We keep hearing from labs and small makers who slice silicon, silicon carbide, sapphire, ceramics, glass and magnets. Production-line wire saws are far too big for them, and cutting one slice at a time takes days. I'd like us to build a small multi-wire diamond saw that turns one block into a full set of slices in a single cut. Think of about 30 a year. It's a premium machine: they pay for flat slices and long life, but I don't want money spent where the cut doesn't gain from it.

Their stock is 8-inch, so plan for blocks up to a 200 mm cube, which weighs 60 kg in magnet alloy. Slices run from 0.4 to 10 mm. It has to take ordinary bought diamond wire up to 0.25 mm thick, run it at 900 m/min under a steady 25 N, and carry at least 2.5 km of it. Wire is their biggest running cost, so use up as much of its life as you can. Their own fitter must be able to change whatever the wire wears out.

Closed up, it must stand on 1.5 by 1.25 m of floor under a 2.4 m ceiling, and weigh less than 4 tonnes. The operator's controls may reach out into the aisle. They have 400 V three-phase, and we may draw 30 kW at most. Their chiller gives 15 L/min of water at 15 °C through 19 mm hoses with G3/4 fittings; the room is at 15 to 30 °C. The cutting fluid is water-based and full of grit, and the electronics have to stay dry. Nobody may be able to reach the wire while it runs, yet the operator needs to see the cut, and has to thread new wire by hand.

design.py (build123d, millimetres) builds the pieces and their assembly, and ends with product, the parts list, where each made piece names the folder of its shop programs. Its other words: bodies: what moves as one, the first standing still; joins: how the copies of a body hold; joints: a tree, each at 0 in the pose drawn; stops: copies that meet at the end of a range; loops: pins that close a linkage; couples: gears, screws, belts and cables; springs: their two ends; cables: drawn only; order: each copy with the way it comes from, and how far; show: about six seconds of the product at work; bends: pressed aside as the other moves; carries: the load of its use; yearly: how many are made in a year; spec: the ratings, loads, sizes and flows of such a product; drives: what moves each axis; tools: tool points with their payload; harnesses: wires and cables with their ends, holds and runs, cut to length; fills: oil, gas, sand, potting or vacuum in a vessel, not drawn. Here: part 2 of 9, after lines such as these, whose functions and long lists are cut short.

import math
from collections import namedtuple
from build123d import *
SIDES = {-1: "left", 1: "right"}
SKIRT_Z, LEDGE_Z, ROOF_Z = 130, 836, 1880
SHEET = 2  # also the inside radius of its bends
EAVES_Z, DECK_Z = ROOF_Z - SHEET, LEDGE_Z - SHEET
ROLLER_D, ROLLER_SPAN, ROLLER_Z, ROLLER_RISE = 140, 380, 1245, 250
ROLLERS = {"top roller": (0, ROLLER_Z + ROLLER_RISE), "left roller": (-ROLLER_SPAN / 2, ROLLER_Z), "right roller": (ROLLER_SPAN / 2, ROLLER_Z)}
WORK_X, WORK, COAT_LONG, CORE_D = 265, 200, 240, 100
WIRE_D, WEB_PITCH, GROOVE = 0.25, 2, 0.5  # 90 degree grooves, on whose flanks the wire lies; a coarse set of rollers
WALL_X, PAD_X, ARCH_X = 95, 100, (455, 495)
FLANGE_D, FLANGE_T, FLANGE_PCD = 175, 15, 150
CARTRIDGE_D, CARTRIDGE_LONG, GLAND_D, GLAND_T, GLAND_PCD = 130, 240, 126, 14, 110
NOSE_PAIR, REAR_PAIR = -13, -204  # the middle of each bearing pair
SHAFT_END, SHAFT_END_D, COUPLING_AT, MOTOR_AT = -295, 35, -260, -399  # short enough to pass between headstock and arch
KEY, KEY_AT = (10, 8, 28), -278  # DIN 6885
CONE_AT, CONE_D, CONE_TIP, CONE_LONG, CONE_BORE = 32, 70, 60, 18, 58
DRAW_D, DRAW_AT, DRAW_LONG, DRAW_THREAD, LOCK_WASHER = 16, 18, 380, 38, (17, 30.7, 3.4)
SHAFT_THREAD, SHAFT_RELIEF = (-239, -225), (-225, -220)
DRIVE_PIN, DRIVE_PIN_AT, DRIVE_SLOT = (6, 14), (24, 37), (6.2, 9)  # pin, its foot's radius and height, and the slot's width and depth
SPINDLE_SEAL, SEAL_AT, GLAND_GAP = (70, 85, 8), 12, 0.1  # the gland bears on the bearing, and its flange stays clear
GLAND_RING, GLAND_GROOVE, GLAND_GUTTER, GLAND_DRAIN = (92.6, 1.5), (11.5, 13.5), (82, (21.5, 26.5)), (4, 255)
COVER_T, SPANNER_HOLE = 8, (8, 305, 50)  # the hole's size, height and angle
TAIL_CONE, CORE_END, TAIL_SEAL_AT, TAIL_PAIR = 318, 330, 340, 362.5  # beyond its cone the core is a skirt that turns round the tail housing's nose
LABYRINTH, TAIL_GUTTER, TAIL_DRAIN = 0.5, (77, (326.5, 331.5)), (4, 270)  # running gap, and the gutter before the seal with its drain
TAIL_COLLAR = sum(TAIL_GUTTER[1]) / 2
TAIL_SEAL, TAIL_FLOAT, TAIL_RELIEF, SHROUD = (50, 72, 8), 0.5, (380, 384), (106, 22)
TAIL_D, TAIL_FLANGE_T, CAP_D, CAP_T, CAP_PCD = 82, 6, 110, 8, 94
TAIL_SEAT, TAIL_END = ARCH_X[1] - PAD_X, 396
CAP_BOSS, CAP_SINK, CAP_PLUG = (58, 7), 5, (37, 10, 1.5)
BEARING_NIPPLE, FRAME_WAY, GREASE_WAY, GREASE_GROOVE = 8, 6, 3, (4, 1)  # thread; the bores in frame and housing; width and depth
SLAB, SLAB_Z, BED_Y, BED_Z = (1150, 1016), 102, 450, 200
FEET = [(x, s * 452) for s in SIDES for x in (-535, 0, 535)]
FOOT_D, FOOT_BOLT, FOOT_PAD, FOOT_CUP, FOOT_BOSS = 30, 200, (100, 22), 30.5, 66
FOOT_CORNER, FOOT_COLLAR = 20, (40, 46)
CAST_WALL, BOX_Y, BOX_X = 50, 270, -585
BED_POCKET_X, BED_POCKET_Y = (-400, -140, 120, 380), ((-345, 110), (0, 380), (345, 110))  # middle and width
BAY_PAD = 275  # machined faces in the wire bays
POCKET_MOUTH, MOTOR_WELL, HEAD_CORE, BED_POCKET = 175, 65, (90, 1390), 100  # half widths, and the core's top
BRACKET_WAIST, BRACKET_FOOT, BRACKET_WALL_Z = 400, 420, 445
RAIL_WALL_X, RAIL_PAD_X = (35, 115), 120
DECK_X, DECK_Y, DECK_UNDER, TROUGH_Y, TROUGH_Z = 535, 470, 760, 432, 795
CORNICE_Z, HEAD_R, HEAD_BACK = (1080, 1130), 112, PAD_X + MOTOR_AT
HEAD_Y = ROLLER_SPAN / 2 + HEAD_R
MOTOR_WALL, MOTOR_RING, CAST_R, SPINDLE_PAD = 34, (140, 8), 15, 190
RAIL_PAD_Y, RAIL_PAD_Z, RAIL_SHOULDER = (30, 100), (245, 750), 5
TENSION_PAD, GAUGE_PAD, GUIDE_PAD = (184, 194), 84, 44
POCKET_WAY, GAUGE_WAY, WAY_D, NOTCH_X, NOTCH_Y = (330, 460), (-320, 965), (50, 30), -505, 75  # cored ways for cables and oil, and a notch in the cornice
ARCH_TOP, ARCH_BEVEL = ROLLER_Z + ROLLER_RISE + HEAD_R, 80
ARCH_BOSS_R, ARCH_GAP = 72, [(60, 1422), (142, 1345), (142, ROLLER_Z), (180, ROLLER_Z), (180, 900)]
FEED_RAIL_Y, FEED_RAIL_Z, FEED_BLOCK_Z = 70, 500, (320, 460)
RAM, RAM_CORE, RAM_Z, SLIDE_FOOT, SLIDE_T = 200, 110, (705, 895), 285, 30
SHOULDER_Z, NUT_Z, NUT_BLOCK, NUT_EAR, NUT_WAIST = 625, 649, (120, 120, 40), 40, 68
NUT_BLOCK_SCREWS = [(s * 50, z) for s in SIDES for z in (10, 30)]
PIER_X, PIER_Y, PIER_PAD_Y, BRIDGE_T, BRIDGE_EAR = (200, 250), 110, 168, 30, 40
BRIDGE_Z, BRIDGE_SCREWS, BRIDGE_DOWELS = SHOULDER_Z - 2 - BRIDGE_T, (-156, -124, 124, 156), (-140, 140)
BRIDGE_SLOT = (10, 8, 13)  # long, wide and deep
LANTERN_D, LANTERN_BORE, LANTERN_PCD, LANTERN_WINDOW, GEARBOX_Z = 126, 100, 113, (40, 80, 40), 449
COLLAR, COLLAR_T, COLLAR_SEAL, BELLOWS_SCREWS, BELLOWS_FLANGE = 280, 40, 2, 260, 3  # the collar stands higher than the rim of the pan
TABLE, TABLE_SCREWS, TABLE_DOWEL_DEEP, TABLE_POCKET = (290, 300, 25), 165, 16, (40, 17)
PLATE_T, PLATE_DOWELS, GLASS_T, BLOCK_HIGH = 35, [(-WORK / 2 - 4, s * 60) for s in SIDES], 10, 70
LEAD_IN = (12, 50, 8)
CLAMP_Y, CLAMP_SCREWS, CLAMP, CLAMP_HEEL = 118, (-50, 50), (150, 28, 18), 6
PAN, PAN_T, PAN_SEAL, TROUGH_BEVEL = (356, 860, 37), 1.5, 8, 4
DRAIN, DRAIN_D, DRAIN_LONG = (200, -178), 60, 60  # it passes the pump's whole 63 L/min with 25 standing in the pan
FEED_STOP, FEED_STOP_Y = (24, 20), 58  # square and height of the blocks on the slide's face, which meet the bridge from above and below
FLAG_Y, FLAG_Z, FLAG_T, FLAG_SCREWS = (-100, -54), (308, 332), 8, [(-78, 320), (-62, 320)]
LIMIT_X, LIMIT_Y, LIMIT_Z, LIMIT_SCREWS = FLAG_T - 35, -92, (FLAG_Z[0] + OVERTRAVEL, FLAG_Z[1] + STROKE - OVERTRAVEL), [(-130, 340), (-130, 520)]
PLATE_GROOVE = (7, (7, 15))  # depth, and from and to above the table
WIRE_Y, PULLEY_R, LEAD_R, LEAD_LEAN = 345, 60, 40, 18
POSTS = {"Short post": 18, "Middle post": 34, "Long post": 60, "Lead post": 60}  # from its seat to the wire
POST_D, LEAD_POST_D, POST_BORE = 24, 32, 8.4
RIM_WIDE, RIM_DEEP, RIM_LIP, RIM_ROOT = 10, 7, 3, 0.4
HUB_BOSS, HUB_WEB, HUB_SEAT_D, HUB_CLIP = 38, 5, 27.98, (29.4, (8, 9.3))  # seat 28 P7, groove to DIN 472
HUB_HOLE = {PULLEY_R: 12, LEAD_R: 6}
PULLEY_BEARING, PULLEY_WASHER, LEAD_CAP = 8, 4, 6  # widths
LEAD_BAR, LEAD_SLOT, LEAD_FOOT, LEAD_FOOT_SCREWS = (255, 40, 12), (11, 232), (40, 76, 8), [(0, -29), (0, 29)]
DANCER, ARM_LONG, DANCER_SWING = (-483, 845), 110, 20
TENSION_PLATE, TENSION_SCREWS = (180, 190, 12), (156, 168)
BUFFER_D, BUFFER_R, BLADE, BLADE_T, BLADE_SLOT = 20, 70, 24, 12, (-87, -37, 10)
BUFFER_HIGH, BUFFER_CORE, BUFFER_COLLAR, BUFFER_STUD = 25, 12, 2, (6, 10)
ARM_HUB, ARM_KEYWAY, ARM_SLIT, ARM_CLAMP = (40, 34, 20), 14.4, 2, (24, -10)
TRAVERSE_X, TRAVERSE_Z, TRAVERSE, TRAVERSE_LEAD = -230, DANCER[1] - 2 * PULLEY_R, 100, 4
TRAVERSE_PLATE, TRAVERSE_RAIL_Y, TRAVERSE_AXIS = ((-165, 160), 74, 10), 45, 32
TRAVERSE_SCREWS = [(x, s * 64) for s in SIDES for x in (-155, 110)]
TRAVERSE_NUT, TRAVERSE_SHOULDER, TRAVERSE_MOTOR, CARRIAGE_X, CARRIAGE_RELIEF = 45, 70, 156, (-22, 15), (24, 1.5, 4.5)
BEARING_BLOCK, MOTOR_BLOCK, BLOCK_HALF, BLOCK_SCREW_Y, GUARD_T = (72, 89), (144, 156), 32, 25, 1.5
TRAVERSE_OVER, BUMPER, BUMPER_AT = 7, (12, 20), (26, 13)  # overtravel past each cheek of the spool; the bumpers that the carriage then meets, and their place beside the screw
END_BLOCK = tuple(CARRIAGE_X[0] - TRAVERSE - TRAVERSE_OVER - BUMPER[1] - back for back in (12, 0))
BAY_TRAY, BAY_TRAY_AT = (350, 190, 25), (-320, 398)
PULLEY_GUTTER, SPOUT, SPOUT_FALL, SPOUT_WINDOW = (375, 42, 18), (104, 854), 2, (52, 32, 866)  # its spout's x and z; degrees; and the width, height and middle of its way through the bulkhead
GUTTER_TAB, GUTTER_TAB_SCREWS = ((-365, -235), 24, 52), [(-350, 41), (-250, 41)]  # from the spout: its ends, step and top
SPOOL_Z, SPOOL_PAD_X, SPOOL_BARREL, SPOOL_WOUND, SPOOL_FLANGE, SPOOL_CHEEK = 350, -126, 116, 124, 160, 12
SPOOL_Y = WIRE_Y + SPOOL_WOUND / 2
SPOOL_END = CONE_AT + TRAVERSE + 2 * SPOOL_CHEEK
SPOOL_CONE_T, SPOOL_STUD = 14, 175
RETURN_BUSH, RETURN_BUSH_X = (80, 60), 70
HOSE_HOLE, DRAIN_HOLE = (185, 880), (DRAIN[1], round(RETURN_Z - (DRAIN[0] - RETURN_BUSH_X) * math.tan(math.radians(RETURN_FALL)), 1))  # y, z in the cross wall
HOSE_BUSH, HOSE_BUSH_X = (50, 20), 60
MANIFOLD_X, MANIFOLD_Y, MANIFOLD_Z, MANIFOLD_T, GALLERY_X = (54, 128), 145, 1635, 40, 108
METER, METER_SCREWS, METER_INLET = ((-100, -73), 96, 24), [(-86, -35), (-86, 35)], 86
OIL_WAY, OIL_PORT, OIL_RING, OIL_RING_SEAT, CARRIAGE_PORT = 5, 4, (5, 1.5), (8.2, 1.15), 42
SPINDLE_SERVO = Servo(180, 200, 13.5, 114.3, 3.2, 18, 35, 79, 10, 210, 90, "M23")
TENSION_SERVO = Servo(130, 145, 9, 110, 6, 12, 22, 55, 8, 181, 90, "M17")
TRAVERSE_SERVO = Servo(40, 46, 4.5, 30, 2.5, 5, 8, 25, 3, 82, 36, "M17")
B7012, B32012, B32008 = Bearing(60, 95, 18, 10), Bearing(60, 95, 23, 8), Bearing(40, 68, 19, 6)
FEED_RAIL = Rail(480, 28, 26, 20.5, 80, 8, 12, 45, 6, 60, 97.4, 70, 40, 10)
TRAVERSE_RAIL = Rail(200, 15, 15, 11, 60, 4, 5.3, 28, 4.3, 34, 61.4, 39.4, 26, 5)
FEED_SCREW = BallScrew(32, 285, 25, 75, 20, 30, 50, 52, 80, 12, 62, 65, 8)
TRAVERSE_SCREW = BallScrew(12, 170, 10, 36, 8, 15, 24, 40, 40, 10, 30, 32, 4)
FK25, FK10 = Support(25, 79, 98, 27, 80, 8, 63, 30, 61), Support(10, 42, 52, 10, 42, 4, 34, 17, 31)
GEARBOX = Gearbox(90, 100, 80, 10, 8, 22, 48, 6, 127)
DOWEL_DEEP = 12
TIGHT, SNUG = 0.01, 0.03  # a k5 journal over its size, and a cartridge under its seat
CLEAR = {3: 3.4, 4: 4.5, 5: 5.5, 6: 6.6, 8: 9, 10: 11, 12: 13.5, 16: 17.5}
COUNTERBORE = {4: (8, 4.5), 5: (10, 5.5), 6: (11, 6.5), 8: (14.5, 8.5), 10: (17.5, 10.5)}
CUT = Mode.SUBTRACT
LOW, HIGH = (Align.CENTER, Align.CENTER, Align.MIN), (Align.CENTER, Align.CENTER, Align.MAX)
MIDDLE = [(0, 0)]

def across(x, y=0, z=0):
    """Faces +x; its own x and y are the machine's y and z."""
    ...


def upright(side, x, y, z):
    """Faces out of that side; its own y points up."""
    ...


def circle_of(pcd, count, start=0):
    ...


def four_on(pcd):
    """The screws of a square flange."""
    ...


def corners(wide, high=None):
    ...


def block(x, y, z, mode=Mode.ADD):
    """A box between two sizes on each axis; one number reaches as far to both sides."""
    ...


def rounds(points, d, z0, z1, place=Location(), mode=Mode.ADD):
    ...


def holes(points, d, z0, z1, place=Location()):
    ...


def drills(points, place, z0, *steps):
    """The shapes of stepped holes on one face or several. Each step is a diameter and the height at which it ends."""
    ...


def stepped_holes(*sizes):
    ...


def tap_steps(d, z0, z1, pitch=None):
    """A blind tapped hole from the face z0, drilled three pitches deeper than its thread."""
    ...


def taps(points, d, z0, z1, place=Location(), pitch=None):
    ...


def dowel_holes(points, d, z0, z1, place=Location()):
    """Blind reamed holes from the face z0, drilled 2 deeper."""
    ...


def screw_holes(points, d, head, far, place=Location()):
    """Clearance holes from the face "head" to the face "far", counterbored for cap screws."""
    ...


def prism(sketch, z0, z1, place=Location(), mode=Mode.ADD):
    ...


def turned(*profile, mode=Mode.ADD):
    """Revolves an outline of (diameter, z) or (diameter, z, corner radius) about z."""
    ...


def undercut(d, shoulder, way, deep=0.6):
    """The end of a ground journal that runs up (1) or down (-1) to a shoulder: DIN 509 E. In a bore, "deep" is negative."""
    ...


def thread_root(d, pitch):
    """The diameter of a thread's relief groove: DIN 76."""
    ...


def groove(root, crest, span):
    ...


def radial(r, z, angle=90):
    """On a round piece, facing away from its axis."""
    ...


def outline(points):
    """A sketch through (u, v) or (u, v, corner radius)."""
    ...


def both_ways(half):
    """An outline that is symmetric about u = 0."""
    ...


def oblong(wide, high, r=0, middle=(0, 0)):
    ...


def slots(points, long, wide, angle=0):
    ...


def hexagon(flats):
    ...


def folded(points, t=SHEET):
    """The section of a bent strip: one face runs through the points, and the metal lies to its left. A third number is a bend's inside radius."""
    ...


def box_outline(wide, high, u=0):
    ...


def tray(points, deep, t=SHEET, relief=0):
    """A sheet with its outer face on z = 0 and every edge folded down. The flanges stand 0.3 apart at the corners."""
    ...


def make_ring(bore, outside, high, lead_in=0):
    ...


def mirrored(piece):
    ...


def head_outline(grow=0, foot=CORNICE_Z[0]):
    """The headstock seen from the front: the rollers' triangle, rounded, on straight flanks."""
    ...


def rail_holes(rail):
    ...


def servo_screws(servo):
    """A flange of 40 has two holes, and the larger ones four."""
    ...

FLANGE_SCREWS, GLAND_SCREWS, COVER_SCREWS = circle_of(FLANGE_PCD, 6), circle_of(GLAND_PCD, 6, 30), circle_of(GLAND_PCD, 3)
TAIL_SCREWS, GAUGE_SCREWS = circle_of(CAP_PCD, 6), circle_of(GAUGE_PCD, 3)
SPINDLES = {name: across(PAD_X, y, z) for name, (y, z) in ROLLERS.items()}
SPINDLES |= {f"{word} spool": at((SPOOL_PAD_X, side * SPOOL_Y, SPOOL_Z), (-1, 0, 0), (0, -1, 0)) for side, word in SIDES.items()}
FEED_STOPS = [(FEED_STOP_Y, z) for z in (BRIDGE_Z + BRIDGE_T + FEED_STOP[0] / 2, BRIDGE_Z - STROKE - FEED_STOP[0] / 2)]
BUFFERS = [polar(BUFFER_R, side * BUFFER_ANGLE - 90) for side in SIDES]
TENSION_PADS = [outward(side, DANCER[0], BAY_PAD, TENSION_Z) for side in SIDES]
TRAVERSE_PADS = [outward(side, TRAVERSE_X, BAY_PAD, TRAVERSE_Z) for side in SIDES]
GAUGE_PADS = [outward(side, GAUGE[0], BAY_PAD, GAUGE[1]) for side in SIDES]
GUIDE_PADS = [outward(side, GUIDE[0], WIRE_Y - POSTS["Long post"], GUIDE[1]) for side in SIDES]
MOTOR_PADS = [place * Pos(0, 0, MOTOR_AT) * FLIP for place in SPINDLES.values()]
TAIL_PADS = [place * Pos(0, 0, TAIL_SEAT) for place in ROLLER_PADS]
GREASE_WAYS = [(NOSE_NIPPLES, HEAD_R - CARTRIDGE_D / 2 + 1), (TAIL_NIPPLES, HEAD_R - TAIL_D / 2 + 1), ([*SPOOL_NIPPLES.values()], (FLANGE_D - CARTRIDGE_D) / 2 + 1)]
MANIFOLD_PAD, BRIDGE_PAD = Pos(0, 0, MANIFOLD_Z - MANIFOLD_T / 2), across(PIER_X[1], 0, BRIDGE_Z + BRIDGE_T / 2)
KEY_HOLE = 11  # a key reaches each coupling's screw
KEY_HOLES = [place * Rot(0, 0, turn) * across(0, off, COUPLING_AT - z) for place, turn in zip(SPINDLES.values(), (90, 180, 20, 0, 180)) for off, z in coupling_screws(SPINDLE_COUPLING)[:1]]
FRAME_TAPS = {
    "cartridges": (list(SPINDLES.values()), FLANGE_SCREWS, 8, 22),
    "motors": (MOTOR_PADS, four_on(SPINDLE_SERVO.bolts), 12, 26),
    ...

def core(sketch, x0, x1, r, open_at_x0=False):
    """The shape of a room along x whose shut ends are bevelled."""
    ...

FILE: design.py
def frame_casting():
    """The frame before it is bored and drilled: bed, pedestal, deck, headstock, tail arch and spool brackets."""
    inner, face, r = BOX_Y - CAST_WALL, across(0), CAST_R
    with BuildPart() as frame:
        prism(oblong(*SLAB, 15), SLAB_Z, SKIRT_Z)
        prism(both_ways([(BED_Y + 10, SLAB_Z), (BED_Y + 10, SKIRT_Z), (BED_Y, SKIRT_Z, 8), (BED_Y, BED_Z - 3, 8)]), BOX_X, DECK_X, face)
        rounds(FEET, FOOT_BOSS, SKIRT_Z, BED_Z)

        # Pedestal, cornice and deck
        root = [(BOX_Y + 2 * r, SKIRT_Z + 10), (BOX_Y + 2 * r, BED_Z - 3), (BOX_Y, BED_Z - 3, r)]
        prism(both_ways([*root, (BOX_Y, CORNICE_Z[0], r), (HEAD_Y, CORNICE_Z[0], 5), (HEAD_Y, CORNICE_Z[1])]), BOX_X, WALL_X, face)
        prism(both_ways([*root, (BOX_Y, DECK_UNDER, r), (BOX_Y + 2 * r, DECK_UNDER), (BOX_Y + 2 * r, DECK_Z)]), RAIL_WALL_X[0], ARCH_X[1], face)
        prism(outline([(RAIL_WALL_X[0], -DECK_Y, 10), (DECK_X, -DECK_Y, 40), (DECK_X, DECK_Y, 40), (RAIL_WALL_X[0], DECK_Y, 10)]), DECK_UNDER, DECK_Z)
        prism(both_ways([(BOX_Y, 0), (BOX_Y, RAIL_WALL_X[0], r), (HEAD_Y, RAIL_WALL_X[0]), (HEAD_Y, WALL_X)]), DECK_Z, CORNICE_Z[1], Rot(0, 0, -90))
        add(core(both_ways([(TROUGH_Y, TROUGH_Z, 5), (TROUGH_Y, DECK_Z + 10, 5)]), WALL_X, ARCH_X[0], TROUGH_BEVEL), mode=CUT)

        # Headstock and tail arch
        prism(head_outline(foot=CORNICE_Z[1]), HEAD_BACK, WALL_X, face)
        prism(oblong(WALL_X - MANIFOLD_X[0], 90, 8, ((WALL_X + MANIFOLD_X[0]) / 2, 0)), 0, -40, MANIFOLD_PAD)
        with BuildSketch(Plane(across(ARCH_X[0]))):
            add(both_ways([(HEAD_Y + 2 * r, DECK_Z - r), (HEAD_Y + 2 * r, DECK_Z), (HEAD_Y, DECK_Z, r), (HEAD_Y, ARCH_TOP - ARCH_BEVEL, 2 * r), (HEAD_Y - ARCH_BEVEL, ARCH_TOP, 2 * r)]))
            add(both_ways([(y, z) if z == ROLLER_Z else (y, z, r) for y, z in ARCH_GAP]), mode=CUT)
            with Locations(ROLLERS["left roller"], ROLLERS["right roller"]):
                Circle(ARCH_BOSS_R)
        extrude(amount=ARCH_X[1] - ARCH_X[0])

        # Rooms: the tank's tunnel behind, the feed's pocket in front, the headstock's core and the pockets between the bed's ribs
        with BuildPart(mode=CUT):
            add(core(both_ways([(inner, BED_Z, r), (inner, CORNICE_Z[0], 2 * r)]), BOX_X, RAIL_WALL_X[0], 12, open_at_x0=True))
            prism(oblong(CAST_WALL, DECK_Z - DECK_UNDER, 8, (BOX_X + CAST_WALL / 2, (DECK_Z + DECK_UNDER) / 2)), -inner, inner, upright(-1, 0, 0, 0), CUT)
            add(core(both_ways([(inner, BED_Z, r), (inner, DECK_UNDER, 10)]), RAIL_WALL_X[1], ARCH_X[1] - CAST_WALL, 8))
            prism(both_ways([(POCKET_MOUTH, BED_Z, r), (POCKET_MOUTH, DECK_UNDER, 2 * r)]), ARCH_X[1] - CAST_WALL - r, ARCH_X[1], face)
            add(core(both_ways([(MOTOR_WELL, SKIRT_Z, r), (MOTOR_WELL, BED_Z + 2 * r, r)]), PIER_X[0], DECK_X + r, 12))
            add(core(both_ways([(HEAD_CORE[0], CORNICE_Z[0] - 2 * r, r), (*HEAD_CORE, 50)]), HEAD_BACK + CAST_WALL, RAIL_WALL_X[0] - r, 12))
            prism(oblong(RAM + 12, RAM + 12, 10, (WORK_X, 0)), DECK_UNDER, TROUGH_Z)
            rounds([DRAIN], DRAIN_D + 20, DECK_UNDER - r, TROUGH_Z)
            rounds([HOSE_HOLE], HOSE_BUSH[0], 0, WALL_X, face)
            rounds([DRAIN_HOLE], RETURN_BUSH[0], 0, RAIL_PAD_X + r, face)
            prism(oblong(2 * (NOTCH_X - BOX_X), 2 * NOTCH_Y, r, (BOX_X, 0)), *CORNICE_Z)
            for way, d in zip((POCKET_WAY, GAUGE_WAY), WAY_D):  # no hand passes the second, from the tunnel to the wire
                rounds([way], d, -BOX_Y, BOX_Y, upright(-1, 0, 0, 0))
            add([core(oblong(wide, 2 * (BED_Z - CAST_WALL - SLAB_Z), 25, (y, SLAB_Z)), x - BED_POCKET, x + BED_POCKET, 12)
                 for x in BED_POCKET_X for y, wide in BED_POCKET_Y if x < 0 or y])

        # Pads for the feed's rails, the left one with a shoulder, and piers for its bridge
        with BuildPart():
            block((RAIL_PAD_X, RAIL_PAD_X + RAIL_SHOULDER), (-FEED_RAIL_Y - FEED_RAIL.wide / 2, -RAIL_PAD_Y[1]), RAIL_PAD_Z)
            for side in SIDES:
                (back, pad), wall, nose = PIER_X, side * inner, side * PIER_Y
                block((RAIL_WALL_X[1], RAIL_PAD_X), (side * RAIL_PAD_Y[0], side * RAIL_PAD_Y[1]), RAIL_PAD_Z)
                prism(outline([(back - 2 * r, side * BOX_Y), (back - 2 * r, wall), (back, wall, r), (back, nose, 5), (pad, nose), (pad, side * PIER_PAD_Y), (pad - 5, side * (PIER_PAD_Y + 5)),
                               (pad - 5, wall, r), (pad + r, wall), (pad + r, side * BOX_Y)]), BED_Z, SHOULDER_Z + 5)
            rounds(ROLLERS.values(), SPINDLE_PAD, WALL_X, PAD_X, face)

        # Wire bays: spool brackets and pads
        (x0, x1), half, _ = TRAVERSE_PLATE
        edge, nose, motor = FLANGE_D / 2, SPOOL_Y + FLANGE_D / 2, SPOOL_PAD_X - MOTOR_AT
        boss = [(BRACKET_FOOT, BED_Z - 3), (BRACKET_WAIST, BED_Z - 3, r), (BRACKET_WAIST, SPOOL_Z - edge, r), (nose, SPOOL_Z - edge, 60), (nose, SPOOL_Z + edge, 60)]
        wall = [(BRACKET_FOOT, SKIRT_Z), (nose, SKIRT_Z), (nose, BRACKET_WALL_Z, 10)]
        for side, tension, traverse, gauge, guide in zip(SIDES, TENSION_PADS, TRAVERSE_PADS, GAUGE_PADS, GUIDE_PADS):
            with BuildPart():
                for start, end, top, waist in ((SPOOL_PAD_X, motor, SPOOL_Z + edge, boss), (motor - MOTOR_WALL, motor, BRACKET_WALL_Z, wall)):
                    bracket = [(BOX_Y, top, r), (BOX_Y, top + 2 * r), (BOX_Y - r, top + 2 * r), (BOX_Y - r, BED_Z - r), (BRACKET_FOOT, BED_Z - r), *waist]
                    prism(outline([(side * y, *rest) for y, *rest in bracket]), start, end, face)
                prism(oblong(*TENSION_PAD, 8), -10, 0, tension)
                prism(oblong(x1 - x0, 2 * half, 5, ((x0 + x1) / 2, 0)), -10, 0, traverse)
                rounds(MIDDLE, GAUGE_PAD, -10, 0, gauge)
                rounds(MIDDLE, GUIDE_PAD, -20, 0, guide)

        # Windows for the tension motors, and room round each coupling
        with BuildPart(mode=CUT):
            for place in TENSION_PADS:
                prism(oblong(158, 140, 10, (10.5, 0)), -CAST_WALL - 5, 0, place)
            for place in SPINDLES.values():
                rounds(MIDDLE, CARTRIDGE_D + 4, -CARTRIDGE_LONG, MOTOR_AT + MOTOR_WALL, place)
    return frame.part


def make_frame():
    """One grey iron casting. It is lifted by two eye bolts in the cornice and a sling through the arch."""
    with BuildPart() as frame:
        add(frame_casting())
        with BuildPart(mode=CUT):  # each spindle's seat is bored H7 in line with those of its motor and tail spindle
            add(drills(MIDDLE, MOTOR_PADS, 0, (MOTOR_RING[0], -MOTOR_RING[1]), (CARTRIDGE_D, MOTOR_AT)))
            add(drills(MIDDLE, TAIL_PADS, 0, (TAIL_D, ARCH_X[0] - ARCH_X[1])))
            add(drills(MIDDLE, KEY_HOLES, 0, (KEY_HOLE, HEAD_R + 2)))
            add([way for places, deep in GREASE_WAYS for way in drills(MIDDLE, places, 0, (FRAME_WAY, -deep))])
            add(drills(FEET, Location(), SLAB_Z, (FOOT_D + 2, BED_Z - CAST_WALL), (FOOT_D, BED_Z)))
            add(drills([(y, 0) for y in BRIDGE_DOWELS], BRIDGE_PAD, 0, (8, -DOWEL_DEEP)))
        add([hole for places, points, d, deep in FRAME_TAPS.values() for hole in drills(points, places, *tap_steps(d, 0, -deep))], mode=CUT)
    return frame.part


def make_foot_pad():
    (wide, thick), (collar, top) = FOOT_PAD, FOOT_COLLAR
    with BuildPart() as pad:
        Box(wide, wide, thick, align=LOW)
        chamfer(pad.edges().filter_by(Axis.Z), FOOT_CORNER)
        turned((FOOT_CUP, 0), (collar + 6, 0), (collar + 6, thick), (collar, thick, 1), (collar, top - 4), (FOOT_D + 4, top), (FOOT_CUP, top))
    return pad.part


# ======== Spindles, rollers and spools, all along z from the cartridge's pad

def grease_groove(seat, z):
    """Root, crest and span of the groove that takes grease from the frame's way round a housing."""
    wide, deep = GREASE_GROOVE
    return seat - 2 * deep, seat, (z - wide / 2, z + wide / 2)


def grease_way(seat, bore, z):
    """From the groove the grease goes in between the two bearings, and pushes the old out at both sides."""
    groove(*grease_groove(seat, z))
    holes(MIDDLE, GREASE_WAY, 0, (bore - seat) / 2 - 1, radial(seat / 2, z))


def make_spindle_housing():
    """Its bores are 95 H6. The nose pair stands against a shoulder, and the rear pair floats."""
    bore, seat, back = B7012.outside, CARTRIDGE_D - SNUG, -CARTRIDGE_LONG
    rear, nose = REAR_PAIR + B7012.wide + 4, NOSE_PAIR - B32012.wide
    with BuildPart() as housing:
        turned((bore, FLANGE_T - 1), (bore + 1, FLANGE_T), (FLANGE_D - 2, FLANGE_T), (FLANGE_D, FLANGE_T - 1), (FLANGE_D, 0), *undercut(seat, 0, 1)[::-1], (seat, -60),
               (CARTRIDGE_D - 1, -64), (CARTRIDGE_D - 1, back + 74), (seat, back + 70), (seat, back + 4), (CARTRIDGE_D - 3, back), (bore + 2, back), (bore, back + 2),
               *undercut(bore, rear, 1, -0.6), (86, rear), (86, nose), *undercut(bore, nose, -1, -0.6)[::-1])
        screw_holes(FLANGE_SCREWS, 8, FLANGE_T, 0)
        holes(circle_of(FLANGE_PCD, 2, 90), 8, 0, FLANGE_T)  # for jacking it out
        taps(GLAND_SCREWS, 6, FLANGE_T, FLANGE_T - 11)
        taps(COVER_SCREWS, 6, back, back + 11)
        grease_way(CARTRIDGE_D, bore, NOSE_PAIR)
    return housing.part


def make_spindle_shaft():
    """From the rear: keyed end, lock nut thread M60 x 2, two journals 60 k5 with a waist between, the seal's land and the cone."""
    collar, tip, start, journal = NOSE_PAIR + B32012.wide, CONE_AT + CONE_LONG, SHAFT_THREAD[0], B7012.bore + TIGHT
    root, waist = thread_root(B7012.bore, 2), (REAR_PAIR + B7012.wide + 10, NOSE_PAIR - B32012.wide - 10)
    with BuildPart() as shaft:
        turned((0, SHAFT_END), (SHAFT_END_D - 2, SHAFT_END), (SHAFT_END_D, SHAFT_END + 1), *undercut(SHAFT_END_D, start, 1), (root, start), (B7012.bore, start + 1.5),
               (B7012.bore, SHAFT_RELIEF[0]), (root, SHAFT_RELIEF[0]), (root, SHAFT_RELIEF[1]), (journal, SHAFT_RELIEF[1]),
               (journal, waist[0]), (B7012.bore - 0.6, waist[0] + 2), (B7012.bore - 0.6, waist[1] - 2), (journal, waist[1]),
               *undercut(journal, collar, 1), (CONE_D, collar), (CONE_D, CONE_AT), (CONE_TIP, tip), (0, tip))
        taps(MIDDLE, DRAW_D, tip, DRAW_AT - 4)
        holes(MIDDLE, DRIVE_PIN[0], 0, DRIVE_PIN[1], radial(*DRIVE_PIN_AT))
        prism(slots([(0, KEY_AT)], KEY[2], KEY[0], 90), SHAFT_END_D / 2 - 5, SHAFT_END_D, upright(1, 0, 0, 0), CUT)
    return shaft.part


def make_spindle_key():
    with BuildPart() as key:
        prism(slots(MIDDLE, KEY[2], KEY[0], 90), 0, KEY[1])
    return key.part


def make_spindle_sleeve():
    return make_ring(B7012.bore + 0.1, CONE_D, NOSE_PAIR - B32012.wide - REAR_PAIR - B7012.wide, 0.5)


GLAND_DRAIN_AT = radial(GLAND_D / 2, sum(GLAND_GUTTER[1]) / 2, GLAND_DRAIN[1])


def make_spindle_gland():
    """What creeps through its narrow gap runs round a gutter and drains below, short of the lip seal."""
    top, under, spigot, fit = FLANGE_T + GLAND_T, FLANGE_T + GLAND_GAP, NOSE_PAIR + B32012.wide, B7012.outside - 0.1
    _, seal, wide = SPINDLE_SEAL
    with BuildPart() as gland:
        turned((seal, spigot + 1), (seal + 1, spigot), (fit - 1, spigot), (fit, spigot + 0.5), (fit, under), (GLAND_D, under), (GLAND_D, top - 1), (GLAND_D - 2, top),
               (CONE_D + 1, top), (CONE_D + 1, SEAL_AT + wide), (seal, SEAL_AT + wide))
        groove(GLAND_RING[0], B7012.outside, GLAND_GROOVE)
        groove(GLAND_GUTTER[0], CONE_D, GLAND_GUTTER[1])
        holes(MIDDLE, GLAND_DRAIN[0], 0, (GLAND_GUTTER[0] - GLAND_D) / 2 - 1, GLAND_DRAIN_AT)
        screw_holes(GLAND_SCREWS, 6, top, FLANGE_T)
    return gland.part


def make_spindle_cover():
    with BuildPart() as cover:
        turned((SHAFT_END_D + 1, 0), (GLAND_D, 0), (GLAND_D, COVER_T - 1), (GLAND_D - 2, COVER_T), (SHAFT_END_D + 1, COVER_T))
        holes(COVER_SCREWS, CLEAR[6], 0, COVER_T)
    return cover.part


def make_motor_ring():
    """Centres the motor's spigot in the bore that the boring bar came in by."""
    return make_ring(SPINDLE_SERVO.spigot + SNUG, MOTOR_RING[0] - SNUG, MOTOR_RING[1] - 0.1, 0.5)


def cone_bores(start, end):
    """The bore of a roller or spool, with a cone seat at each end."""
    deep = CONE_LONG * (CONE_D - CONE_BORE) / (CONE_D - CONE_TIP)
    return (CONE_D, end), (CONE_BORE, end - deep), (CONE_BORE, start + deep), (CONE_D, start)


DRIVE_SLOT_R = (CONE_BORE / 2 - 2, DRIVE_PIN_AT[0] + DRIVE_PIN[1] + 1)


def drive_slot():
    """The cone drives by its grip; the spindle's pin stands in this slot so that nothing slips at a reversal."""
    (wide, deep), (inner, outer) = DRIVE_SLOT, DRIVE_SLOT_R
    prism(slots([(0, (inner + outer) / 2)], outer - inner + wide, wide, 90), CONE_AT, CONE_AT + deep, mode=CUT)


def make_roller_core():
    skirt = TAIL_D + 2 * LABYRINTH
    with BuildPart() as core:
        turned((CORE_D - 2, CONE_AT), (CORE_D, CONE_AT + 1), (CORE_D, CORE_END - 1), (CORE_D - 2, CORE_END),
               (skirt + 6, CORE_END), (skirt, CORE_END - 4), (skirt, TAIL_CONE, 0.8), *cone_bores(CONE_AT, TAIL_CONE))
        drive_slot()
        holes(MIDDLE, SPANNER_HOLE[0], 0, -SPANNER_HOLE[0], radial(CORE_D / 2, *SPANNER_HOLE[1:]))  # for the hook spanner
    return core.part


def make_roller_coat(grooved=True):
    end, places = COAT_LONG / 2, range(-WORK // 2, WORK // 2 + 1, WEB_PITCH) if grooved else ()
    grooves = [point for z in places for point in ((ROLLER_D, z - GROOVE), (ROLLER_D - 2 * GROOVE, z), (ROLLER_D, z + GROOVE))]
    with BuildPart() as coat:
        turned((CORE_D, -end), (ROLLER_D - 3, -end), (ROLLER_D, 1.5 - end), *grooves, (ROLLER_D, end - 1.5), (ROLLER_D - 3, end), (CORE_D, end))
    return coat.part


TAIL_DRAIN_AT, TAIL_JACKS = radial(TAIL_D / 2, TAIL_COLLAR, TAIL_DRAIN[1]), circle_of(CAP_PCD, 2, 90)


def make_tail_housing():
    """Its bearings float in the bore of 68 H6, as the roller grows when warm. Its nose lies between the roller's skirt and the shaft's collar,
    and what creeps through both gaps runs round a gutter and drains below, short of the lip seal."""
    nose, top, floor, seat = TAIL_CONE + 2, TAIL_SEAT + TAIL_FLANGE_T, TAIL_PAIR - B32008.wide - TAIL_FLOAT, TAIL_D - SNUG
    seal = TAIL_SEAL[1]
    with BuildPart() as housing:
        turned((seal, nose + 1), (seal + 1, nose), (TAIL_D - 2, nose), (seat, nose + 2), *undercut(seat, TAIL_SEAT, 1), (CAP_D, TAIL_SEAT), (CAP_D, top),
               (B32008.outside + 1.5, top), (B32008.outside, top - 1.5), *undercut(B32008.outside, floor, -1, -0.6), (62, floor), (62, TAIL_SEAL_AT), (seal, TAIL_SEAL_AT))
        groove(TAIL_GUTTER[0], CONE_D, TAIL_GUTTER[1])
        holes(MIDDLE, TAIL_DRAIN[0], 0, (seal - TAIL_D) / 2 - 1, TAIL_DRAIN_AT)
        holes(TAIL_JACKS, 6, TAIL_SEAT, top)  # for jacking it out
        holes(TAIL_SCREWS, CLEAR[6], TAIL_SEAT, top)
        grease_way(TAIL_D, B32008.outside, TAIL_PAIR)
    return housing.part


def make_tail_shaft():
    """Cone, flinger collar, the seal's land, journal 40 k5 and lock nut thread M40 x 1.5; the drawbolt passes through it."""
    seat, land, journal, root = TAIL_PAIR - B32008.wide, TAIL_SEAL[0], B32008.bore + TIGHT, thread_root(B32008.bore, 1.5)
    with BuildPart() as shaft:
        collar = TAIL_SEAL[1] - 2 * LABYRINTH
        turned((CLEAR[DRAW_D], TAIL_CONE - CONE_LONG), (CONE_TIP, TAIL_CONE - CONE_LONG), (CONE_D, TAIL_CONE), (CONE_D, TAIL_CONE + 1), (collar, TAIL_CONE + 2), (collar, TAIL_COLLAR),
               *undercut(land, TAIL_COLLAR, -1)[::-1], (land, seat - 2), (land - 2, seat),
               *undercut(journal, seat, -1)[::-1], (journal, TAIL_RELIEF[0]), (root, TAIL_RELIEF[0]), (root, TAIL_RELIEF[1]), (B32008.bore, TAIL_RELIEF[1]),
               (B32008.bore, TAIL_END - 1), (B32008.bore - 2, TAIL_END), (CLEAR[DRAW_D], TAIL_END))
    return shaft.part


def make_tail_cap():
    under, spigot = TAIL_SEAT + TAIL_FLANGE_T, TAIL_PAIR + B32008.wide + TAIL_FLOAT
    top, (boss, proud), bore = under + CAP_T, CAP_BOSS, CAP_PLUG[0]
    with BuildPart() as cap:
        turned((61, spigot), (B32008.outside - 0.1, spigot), (B32008.outside - 0.1, under), (CAP_D, under), (CAP_D, top - 1), (CAP_D - 2, top),
               (boss, top), (boss - 2, top + proud), (bore, top + proud), (bore, under), (61, under))
        holes(TAIL_SCREWS, CLEAR[6], under, top)
        holes(TAIL_SCREWS, COUNTERBORE[6][0], top - CAP_SINK, top)
    return cap.part


def make_tail_plug():
    """Shuts the tail cap over the drawbolt's head, and keeps coolant from the bearings. Its outer face is z = 0."""
    outside, high, wall = CAP_PLUG
    with BuildPart() as plug:
        turned((0, 0), (outside, 0, 1), (outside, 1 - high), (outside - 1, -high), (outside - 2 * wall, -high), (outside - 2 * wall, -wall), (0, -wall))
    return plug.part


SHROUD_SCREW = radial(SHROUD[0] / 2, 12)


def make_tail_shroud():
    outside, long = SHROUD
    with BuildPart() as shroud:
        turned((TAIL_D + 0.1, 0), (outside - 2, 0), (outside, 1), (outside, long), (TAIL_D + 0.1, long))
        holes(MIDDLE, 6, 0, (TAIL_D - outside) / 2 - 1, SHROUD_SCREW)
    return shroud.part


def make_drawbolt():
    """With the tail plug out, a socket turns its head, and it is drawn right out for a change of roller."""
    with BuildPart() as bolt:  # DIN 931
        prism(hexagon(24), 0, 10)
        shank(DRAW_D, DRAW_LONG)
    return bolt.part


def make_spool_stud():
    with BuildPart() as stud:
        Cylinder(DRAW_D / 2, SPOOL_STUD, align=LOW)
        chamfer(stud.edges().filter_by(GeomType.CIRCLE), 1.5)
    return stud.part


TIE_HOLES = circle_of(SPOOL_BARREL + 6, 2)


def make_spool():
    near, far = CONE_AT + SPOOL_CHEEK, SPOOL_END - SPOOL_CHEEK
    with BuildPart() as spool:
        turned((SPOOL_FLANGE - 4, CONE_AT), (SPOOL_FLANGE, CONE_AT + 2), (SPOOL_FLANGE, near - 2), (SPOOL_FLANGE - 4, near), (SPOOL_BARREL, near), (SPOOL_BARREL, far),
               (SPOOL_FLANGE - 4, far), (SPOOL_FLANGE, far + 2), (SPOOL_FLANGE, SPOOL_END - 2), (SPOOL_FLANGE - 4, SPOOL_END), *cone_bores(CONE_AT, SPOOL_END))
        drive_slot()
        holes(TIE_HOLES, 3, far, SPOOL_END)  # the wire's end is tied off here
    return spool.part


def make_wire_pack():
    return make_ring(SPOOL_BARREL, SPOOL_WOUND, TRAVERSE)

def make_spool_cone():
    with BuildPart() as cone:
        turned((DRAW_D + 0.2, -CONE_LONG), (CONE_TIP, -CONE_LONG), (CONE_D, 0), (CONE_D, SPOOL_CONE_T - 1), (CONE_D - 2, SPOOL_CONE_T), (DRAW_D + 0.2, SPOOL_CONE_T))
    return cone.part


# ======== Pulleys, tension arms and traverses. A pulley's wire runs in z = 0, and its seat lies toward -z.

def hub_recess(r):
    """From and to which diameter both faces are thinned to the web."""
    return HUB_BOSS + 4, 2 * (r - RIM_DEEP) - 6


def make_hub(r):
    seat, half = 2 * (r - RIM_DEEP), RIM_WIDE / 2
    with BuildPart() as hub:
        turned((24, -10), (HUB_BOSS, -10), (HUB_BOSS, -half, 1), (seat, -half), (seat, half), (HUB_BOSS, half, 1), (HUB_BOSS, 11), (28.6, 11), (HUB_SEAT_D, 10.4),
               (HUB_SEAT_D, -PULLEY_BEARING), (24, -PULLEY_BEARING))
        groove(HUB_CLIP[0], 24, HUB_CLIP[1])
        for side in SIDES:
            groove(*hub_recess(r), (side * HUB_WEB / 2, side * half))
        holes(circle_of(sum(hub_recess(r)) / 2, 6), HUB_HOLE[r], -half, half)
    return hub.part


def make_rim(r):
    seat, lip, root, half = 2 * (r - RIM_DEEP), 2 * (r + RIM_LIP), 2 * r - WIRE_D, RIM_WIDE / 2
    flank = (RIM_ROOT + (lip - root) * math.tan(math.radians(30))) / 2
    with BuildPart() as rim:
        turned((seat, -half), (lip, -half), (lip, -flank), (root, -RIM_ROOT / 2), (root, RIM_ROOT / 2), (lip, flank), (lip, half), (seat, half))
    return rim.part


def make_pulley_hub():
    return make_hub(PULLEY_R)


def make_pulley_rim():
    return make_rim(PULLEY_R)


def make_lead_hub():
    return make_hub(LEAD_R)


def make_lead_rim():
    return make_rim(LEAD_R)


def make_post(long, d=POST_D, shoulder=((POST_D, -13), (16, -12))):
    with BuildPart() as post:
        turned((POST_BORE, -long), (d, -long), *shoulder, (16, -PULLEY_BEARING), *undercut(11.99, -PULLEY_BEARING, -1)[::-1], (11.99, 7.3), (11.4, 7.8), (POST_BORE, 7.8))  # 12 g6
    return post.part


def make_short_post():
    return make_post(POSTS["Short post"])


def make_middle_post():
    return make_post(POSTS["Middle post"])


def make_long_post():
    return make_post(POSTS["Long post"])


def make_lead_post():
    """Its shoulder steps into the back of the hub, as a labyrinth."""
    return make_post(POSTS["Lead post"], LEAD_POST_D, ((LEAD_POST_D, -10.6), (23, -10.6), (23, -8.8), (16, -8.8)))


def make_lead_cap():
    """Clamps the bearings' inner rings, and steps into the front of the hub as a labyrinth."""
    top = PULLEY_BEARING + LEAD_CAP
    with BuildPart() as cap:
        turned((POST_BORE, PULLEY_BEARING), (16, PULLEY_BEARING), (16, 9.8), (27, 9.8), (27, 11.6), (HUB_BOSS, 11.6), (HUB_BOSS, top), (POST_BORE, top))
    return cap.part


def make_lead_bar():
    """The lead pulley is set along its slot to suit the web's width."""
    long, high, thick = LEAD_BAR
    with BuildPart() as bar:
        block((0, long), high / 2, (-thick, 0))
        prism(slots([(sum(LEAD_SLOT) / 2, 0)], LEAD_SLOT[1] - LEAD_SLOT[0] + CLEAR[8], CLEAR[8]), -thick, 0, mode=CUT)
    return bar.part


def make_lead_foot():
    with BuildPart() as foot:
        prism(oblong(*LEAD_FOOT[:2], 5), 0, LEAD_FOOT[2])
        holes(LEAD_FOOT_SCREWS, CLEAR[6], 0, LEAD_FOOT[2])
    return foot.part


def make_tension_plate():
    wide, high, thick = TENSION_PLATE
    with BuildPart() as plate:
        prism(oblong(wide, high, 8), 0, thick)
        holes(MIDDLE, TENSION_SERVO.spigot, 0, TENSION_SERVO.spigot_high + 1)
        holes(MIDDLE, TENSION_SERVO.shaft + 10, 0, thick)
        holes(four_on(TENSION_SERVO.bolts), 8, 0, thick)
        holes(corners(*TENSION_SCREWS), CLEAR[8], 0, thick)
        holes(BUFFERS, BUFFER_STUD[0], 0, thick)
    return plate.part


def make_tension_arm():
    """Keyed and clamped on the motor's shaft. The pulley's post sits on z = 0."""
    (wide, head, thick), (first, last, slot), screw = ARM_HUB, BLADE_SLOT, across(0, *ARM_CLAMP)
    with BuildPart() as arm:
        prism(both_ways([(BLADE / 2, -ARM_LONG), (BLADE / 2, -wide + 6, 12), (wide / 2, -wide / 2, 12), (wide / 2, 0)]), -BLADE_T, 0)
        rounds([(0, -ARM_LONG)], BLADE, -BLADE_T, 0)
        prism(both_ways([(wide / 2, -wide / 2, 12), (wide / 2, head, 4)]), -thick, 0)
        holes(MIDDLE, TENSION_SERVO.shaft, -thick, 0)
        block(TENSION_SERVO.key / 2, (0, -ARM_KEYWAY), (-thick, 0), CUT)  # DIN 6885
        block(ARM_SLIT / 2, (0, head), (-thick, 0), CUT)
        holes(MIDDLE, 6, -wide / 2, 0, screw)
        screw_holes(MIDDLE, 6, wide / 2, 0, screw)
        holes([(0, -ARM_LONG)], 8, -BLADE_T, 0)
        prism(slots([(0, (first + last) / 2)], last - first + slot, slot, 90), -BLADE_T, 0, mode=CUT)
    return arm.part


def make_traverse_plate():
    (x0, x1), half, thick = TRAVERSE_PLATE
    with BuildPart() as plate:
        prism(oblong(x1 - x0, 2 * half, 5, ((x0 + x1) / 2, 0)), 0, thick)
        holes(TRAVERSE_SCREWS, CLEAR[6], 0, thick)
        holes([(x - TRAVERSE / 2, side * TRAVERSE_RAIL_Y) for x, _ in rail_holes(TRAVERSE_RAIL) for side in SIDES], TRAVERSE_RAIL.screw, 0, thick)
        screw_holes([(sum(x) / 2, side * BLOCK_SCREW_Y) for x in (END_BLOCK, BEARING_BLOCK, MOTOR_BLOCK) for side in SIDES], 5, 0, thick)
    return plate.part


def make_traverse_carriage():
    under, top = TRAVERSE_PLATE[2] + TRAVERSE_RAIL.top, WIRE_Y - BAY_PAD - POSTS["Short post"]
    (back, boss), (wide, deep, r), nut = CARRIAGE_X, CARRIAGE_RELIEF, across(TRAVERSE_NUT, 0, TRAVERSE_AXIS)
    with BuildPart() as carriage:
        block((back, TRAVERSE_NUT), TRAVERSE_RAIL_Y + 20, (under, top))
        block((boss, TRAVERSE_NUT), 22, (14, under))
        prism(oblong(2 * (boss - back), wide, r, (back, 0)), under, under + deep, mode=CUT)  # clears the screw
        holes(MIDDLE, TRAVERSE_SCREW.nut, boss - TRAVERSE_NUT - 1, 0, nut)
        taps(four_on(TRAVERSE_SCREW.pcd), TRAVERSE_SCREW.screw, 0, -12, nut)
        for side in SIDES:
            screw_holes(corners(TRAVERSE_RAIL.holes), TRAVERSE_RAIL.screw, top, under, Pos(0, side * TRAVERSE_RAIL_Y))
        holes(MIDDLE, 8, under, top)
    return carriage.part


def make_screw_block(thick, bore, tapped_through, holds_cover=True):
    """Stands on the traverse plate, along z; the plate lies toward -y."""
    foot = TRAVERSE_AXIS - TRAVERSE_PLATE[2]
    with BuildPart() as stand:
        block(BLOCK_HALF, foot, (0, thick))
        if bore:
            holes(MIDDLE, bore, 0, thick)
        holes(tapped_through, 4, 0, thick)
        taps([(side * BLOCK_SCREW_Y, thick / 2) for side in SIDES], 5, foot, foot - 14, upright(-1, 0, 0, 0))
        if holds_cover:
            taps([(BLOCK_SCREW_Y, thick / 2)], 4, foot, foot - 10, upright(1, 0, 0, 0))
    return stand.part


def make_traverse_bearing_block():
    return make_screw_block(BEARING_BLOCK[1] - BEARING_BLOCK[0], FK10.pilot, [*four_on(FK10.pcd), BUMPER_AT], False)


def make_traverse_end_block():
    return make_screw_block(END_BLOCK[1] - END_BLOCK[0], 0, [BUMPER_AT])


TRAVERSE_MOTOR_SCREWS = [(x, -y) for x, y in servo_screws(TRAVERSE_SERVO)]  # as seen from the block


def make_traverse_motor_block():
    return make_screw_block(MOTOR_BLOCK[1] - MOTOR_BLOCK[0], TRAVERSE_SERVO.spigot, TRAVERSE_MOTOR_SCREWS)


GUARD_Z = 2 * TRAVERSE_AXIS - TRAVERSE_PLATE[2] + GUARD_T
GUARD_SCREWS = [(sum(x) / 2, BLOCK_SCREW_Y) for x in (END_BLOCK, MOTOR_BLOCK)]


def make_traverse_cover():
    """Keeps what the wire throws off from rails, screw and coupling. Only the pulley's post comes through it."""
    (back, _), half = TRAVERSE_PLATE[0], TRAVERSE_PLATE[1] + GUARD_T + 0.5
    with BuildPart() as cover:
        prism(folded([(half, 2), (half, GUARD_Z), (-half, GUARD_Z), (-half, 2)], GUARD_T), back, MOTOR_BLOCK[1], across(0))
        prism(slots([(-TRAVERSE / 2, 0)], TRAVERSE + 2 * TRAVERSE_OVER + POST_D + 12, POST_D + 3), GUARD_Z - GUARD_T, GUARD_Z, mode=CUT)
        holes(GUARD_SCREWS, CLEAR[4], GUARD_Z - GUARD_T, GUARD_Z)
    return cover.part


def make_bay_tray():
    """Catches the last drip of dancer and spool, and is wiped out through the wire door. Drawn bottom up; its corners are welded shut."""
    with BuildPart() as pan:
        tray(box_outline(*BAY_TRAY[:2]), BAY_TRAY[2], PAN_T)
    return pan.part


def make_right_pulley_gutter():
    """Lies under the wire from the hood to beyond its first two pulleys, and leads what they throw off back into the pan."""
    (long, wide, high), (ends, level, top) = PULLEY_GUTTER, GUTTER_TAB
    inner, outer = WIRE_Y - wide / 2, WIRE_Y + wide / 2
    channel = [(inner, 0), (outer, 0), (outer, high)]
    with BuildPart() as gutter:
        prism(folded([(inner, high), *channel], PAN_T), -long, 0, across(0))
        prism(folded([(BOX_Y, top), (BOX_Y, level), (inner, level), *channel], PAN_T), *ends, across(0))
        holes(GUTTER_TAB_SCREWS, CLEAR[5], -BOX_Y, -BOX_Y - PAN_T, upright(-1, 0, 0, 0))
    return gutter.part


def make_left_pulley_gutter():
    return mirrored(make_right_pulley_gutter())


# ======== Feed, about the screw's axis

SLIDE_SCREWS = [(side * FEED_RAIL_Y + u, z + v) for side in SIDES for z in FEED_BLOCK_Z for u, v in corners(FEED_RAIL.holes)]
SLIDE_FACE = SLIDE_T - RAM / 2
# Where each oil way ends, above the slide's foot.
CARRIAGE_WAYS = [(x, side * FEED_RAIL_Y, z) for side in SIDES for x, z in ((-92, FEED_BLOCK_Z[0] + CARRIAGE_PORT), (-80, FEED_BLOCK_Z[1] - CARRIAGE_PORT))]
NUT_WAY = (-86, 0, NUT_Z + NUT_BLOCK[2] / 2)
OIL_WAYS = [*CARRIAGE_WAYS, NUT_WAY]


def slide_casting():
    """A hollow ram whose back wall runs down over the four carriages."""
    half = RAM / 2
    with BuildPart() as slide:
        prism(outline([(-half, SLIDE_FOOT), (SLIDE_FACE, SLIDE_FOOT), (SLIDE_FACE, RAM_Z[0], 12), (half, RAM_Z[0], 5), (half, RAM_Z[1]), (-half, RAM_Z[1])]), -half, half, upright(-1, 0, 0, 0))
        prism(outline([(-half, -half), (half, -half, 10), (half, half, 10), (-half, half)]), SLIDE_FOOT, RAM_Z[1], mode=Mode.INTERSECT)
        holes(MIDDLE, RAM_CORE, *RAM_Z)
    return slide.part


def make_feed_slide():
    """Eye bolts in the table's four holes lift it."""
    with BuildPart() as slide:
        add(slide_casting())
        screw_holes(SLIDE_SCREWS, 8, SLIDE_FACE, -RAM / 2, across(0))
        holes(NUT_BLOCK_SCREWS, 8, -RAM / 2, SLIDE_FACE, across(0, 0, NUT_Z))
        holes(FEED_STOPS, 10, -RAM / 2, SLIDE_FACE, across(0))
        taps(FLAG_SCREWS, 5, SLIDE_FACE, SLIDE_FACE - 12, across(0))
        taps(corners(TABLE_SCREWS), 10, RAM_Z[1], RAM_Z[1] - 24)
        taps(METER_SCREWS, 5, SLIDE_FOOT, SLIDE_FOOT + 14)
        for x, y, z in OIL_WAYS:
            holes([(x, y)], OIL_WAY, SLIDE_FOOT, z + OIL_WAY)
            holes([(y, z)], OIL_PORT, x, -RAM / 2 if y else SLIDE_FACE, across(0))
    return slide.part


def make_nut_block():
    long, wide, high = NUT_BLOCK
    with BuildPart() as holder:
        block((SLIDE_FACE, SLIDE_FACE + long), wide / 2, (0, high))
        for side in SIDES:
            prism(oblong(long, NUT_EAR, 8.5, (SLIDE_FACE + NUT_EAR + long / 2, side * (NUT_WAIST + NUT_EAR) / 2)), 0, high, mode=CUT)
        holes(MIDDLE, FEED_SCREW.nut, 0, high)
        taps(four_on(FEED_SCREW.pcd), FEED_SCREW.screw, 0, 16)
        stepped_holes([(0, high / 2)], across(0), SLIDE_FACE, (OIL_RING_SEAT[0], SLIDE_FACE + OIL_RING_SEAT[1]), (OIL_PORT, 0))
        holes(NUT_BLOCK_SCREWS, CLEAR[8], SLIDE_FACE, SLIDE_FACE + NUT_EAR, across(0))
    return holder.part


def make_feed_bridge():
    ear, half = PIER_X[1] - WORK_X, LANTERN_D / 2 + 2
    with BuildPart() as bridge:
        prism(both_ways([(half, -half, 8), (half, ear, 12), (PIER_PAD_Y, ear), (PIER_PAD_Y, ear + BRIDGE_EAR), (half, ear + BRIDGE_EAR, 12), (half, half, 8)]), 0, BRIDGE_T, Rot(0, 0, -90))
        holes(MIDDLE, FK25.pilot, 0, BRIDGE_T)
        holes(four_on(FK25.pcd), FK25.screw, 0, BRIDGE_T)
        screw_holes(four_on(LANTERN_PCD), 6, BRIDGE_T, 0)
        holes([(y, BRIDGE_T / 2) for y in BRIDGE_SCREWS], CLEAR[10], ear, ear + BRIDGE_EAR, across(0))
        holes([(BRIDGE_DOWELS[0], BRIDGE_T / 2)], 8, ear, ear + BRIDGE_EAR, across(0))
        prism(slots([(BRIDGE_DOWELS[1], BRIDGE_T / 2)], *BRIDGE_SLOT[:2]), ear, ear + BRIDGE_SLOT[2], across(0), CUT)  # the second dowel sets the height only
    return bridge.part


def make_feed_lantern():
    high, (first, last, wide) = BRIDGE_Z - GEARBOX_Z, LANTERN_WINDOW
    with BuildPart() as lantern:
        turned((GEARBOX.spigot, 1), (GEARBOX.spigot + 2, 0), (LANTERN_D - 2, 0), (LANTERN_D, 1), (LANTERN_D, high - 1), (LANTERN_D - 2, high), (LANTERN_BORE, high), (LANTERN_BORE, 16, 1), (GEARBOX.spigot, 16))
        taps(four_on(GEARBOX.bolts), 6, 0, 10)
        taps(four_on(LANTERN_PCD), 6, high, high - 14)
        prism(slots([(0, (first + last) / 2)], last - first + wide, wide, 90), 0, LANTERN_D, across(0), CUT)  # reaches the coupling's screws
    return lantern.part


def make_feed_stop():
    square, high = FEED_STOP
    with BuildPart() as dog:
        prism(oblong(square, square, 1), 0, high)
        screw_holes(MIDDLE, 10, high, 0)
    return dog.part


def make_limit_flag():
    """It passes 1 from the limit sensors; all else on the slide stays 9 away."""
    with BuildPart() as flag:
        prism(oblong(FLAG_Y[1] - FLAG_Y[0], FLAG_Z[1] - FLAG_Z[0], 2, (sum(FLAG_Y) / 2, sum(FLAG_Z) / 2)), 0, FLAG_T)
        holes(FLAG_SCREWS, CLEAR[5], 0, FLAG_T)
    return flag.part


def make_limit_bracket():
    """From the left pier's face back to the slide, whose flag the sensors watch."""
    y, z = 2 - PIER_Y, (LIMIT_Z[0] - 16, LIMIT_Z[1] + 16)
    with BuildPart() as bracket:
        prism(folded([(LIMIT_X, LIMIT_Y + 14), (LIMIT_X, y), (0, y), (0, -PIER_Y - 34)]), *z)
        holes(LIMIT_SCREWS, CLEAR[6], 0, SHEET, across(0))
        holes([(LIMIT_Y, v) for v in LIMIT_Z], 12.5, LIMIT_X, LIMIT_X + SHEET, across(0))
    return bracket.part


def make_table():
    long, wide, thick = TABLE
    with BuildPart() as table:
        prism(oblong(long, wide, 12), 0, thick)
        screw_holes(corners(TABLE_SCREWS), 10, thick, 0)
        screw_holes(corners(BELLOWS_SCREWS), 6, thick, 0)
        taps([(x, side * CLAMP_Y) for x in CLAMP_SCREWS for side in SIDES], 8, thick, thick - 15)
        dowel_holes(PLATE_DOWELS, 8, thick, thick - TABLE_DOWEL_DEEP)
        holes(MIDDLE, TABLE_POCKET[0], 0, TABLE_POCKET[1])  # clears the end of the ball screw
    return table.part


def make_work_plate():
    """It slides in under the web along the loosened clamps, until the table's two dowels stop it and set it square."""
    with BuildPart() as plate:
        block(WORK / 2, WORK / 2, (0, PLATE_T))
        for side in SIDES:  # for the clamps' toes
            block(WORK / 2, (side * WORK / 2, side * (WORK / 2 - PLATE_GROOVE[0])), PLATE_GROOVE[1], CUT)
    return plate.part


def make_work_clamp():
    """Its heel stands on the table, and its toe bears in the work plate's groove."""
    (long, wide, high), (deep, (floor, ceiling)) = CLAMP, PLATE_GROOVE
    toe, edge = WORK / 2 - deep + 1 - CLAMP_Y, wide / 2
    with BuildPart() as clamp:
        prism(outline([(toe, floor), (edge - CLAMP_HEEL, floor), (edge - CLAMP_HEEL, 0), (edge, 0), (edge, high), (-edge, high), (-edge, ceiling - 1), (toe, ceiling - 1)]),
              -long / 2, long / 2, across(0))
        holes([(x, 0) for x in CLAMP_SCREWS], CLEAR[8], 0, high)
    return clamp.part


def make_glass_strip():
    with BuildPart() as strip:
        Box(WORK, WORK, GLASS_T, align=LOW)
    return strip.part


def make_workpiece():
    with BuildPart() as work:
        Box(WORK, WORK, BLOCK_HIGH, align=LOW)
        chamfer(work.edges().filter_by(Axis.X), 2)
    return work.part


def make_lead_in_strip():
    """Glued on the block's edge, it keeps the last wires of the web from slipping off."""
    with BuildPart() as strip:
        Box(*LEAD_IN, align=LOW)
    return strip.part


# ======== Coolant

PAN_X = (WALL_X + ARCH_X[0]) / 2
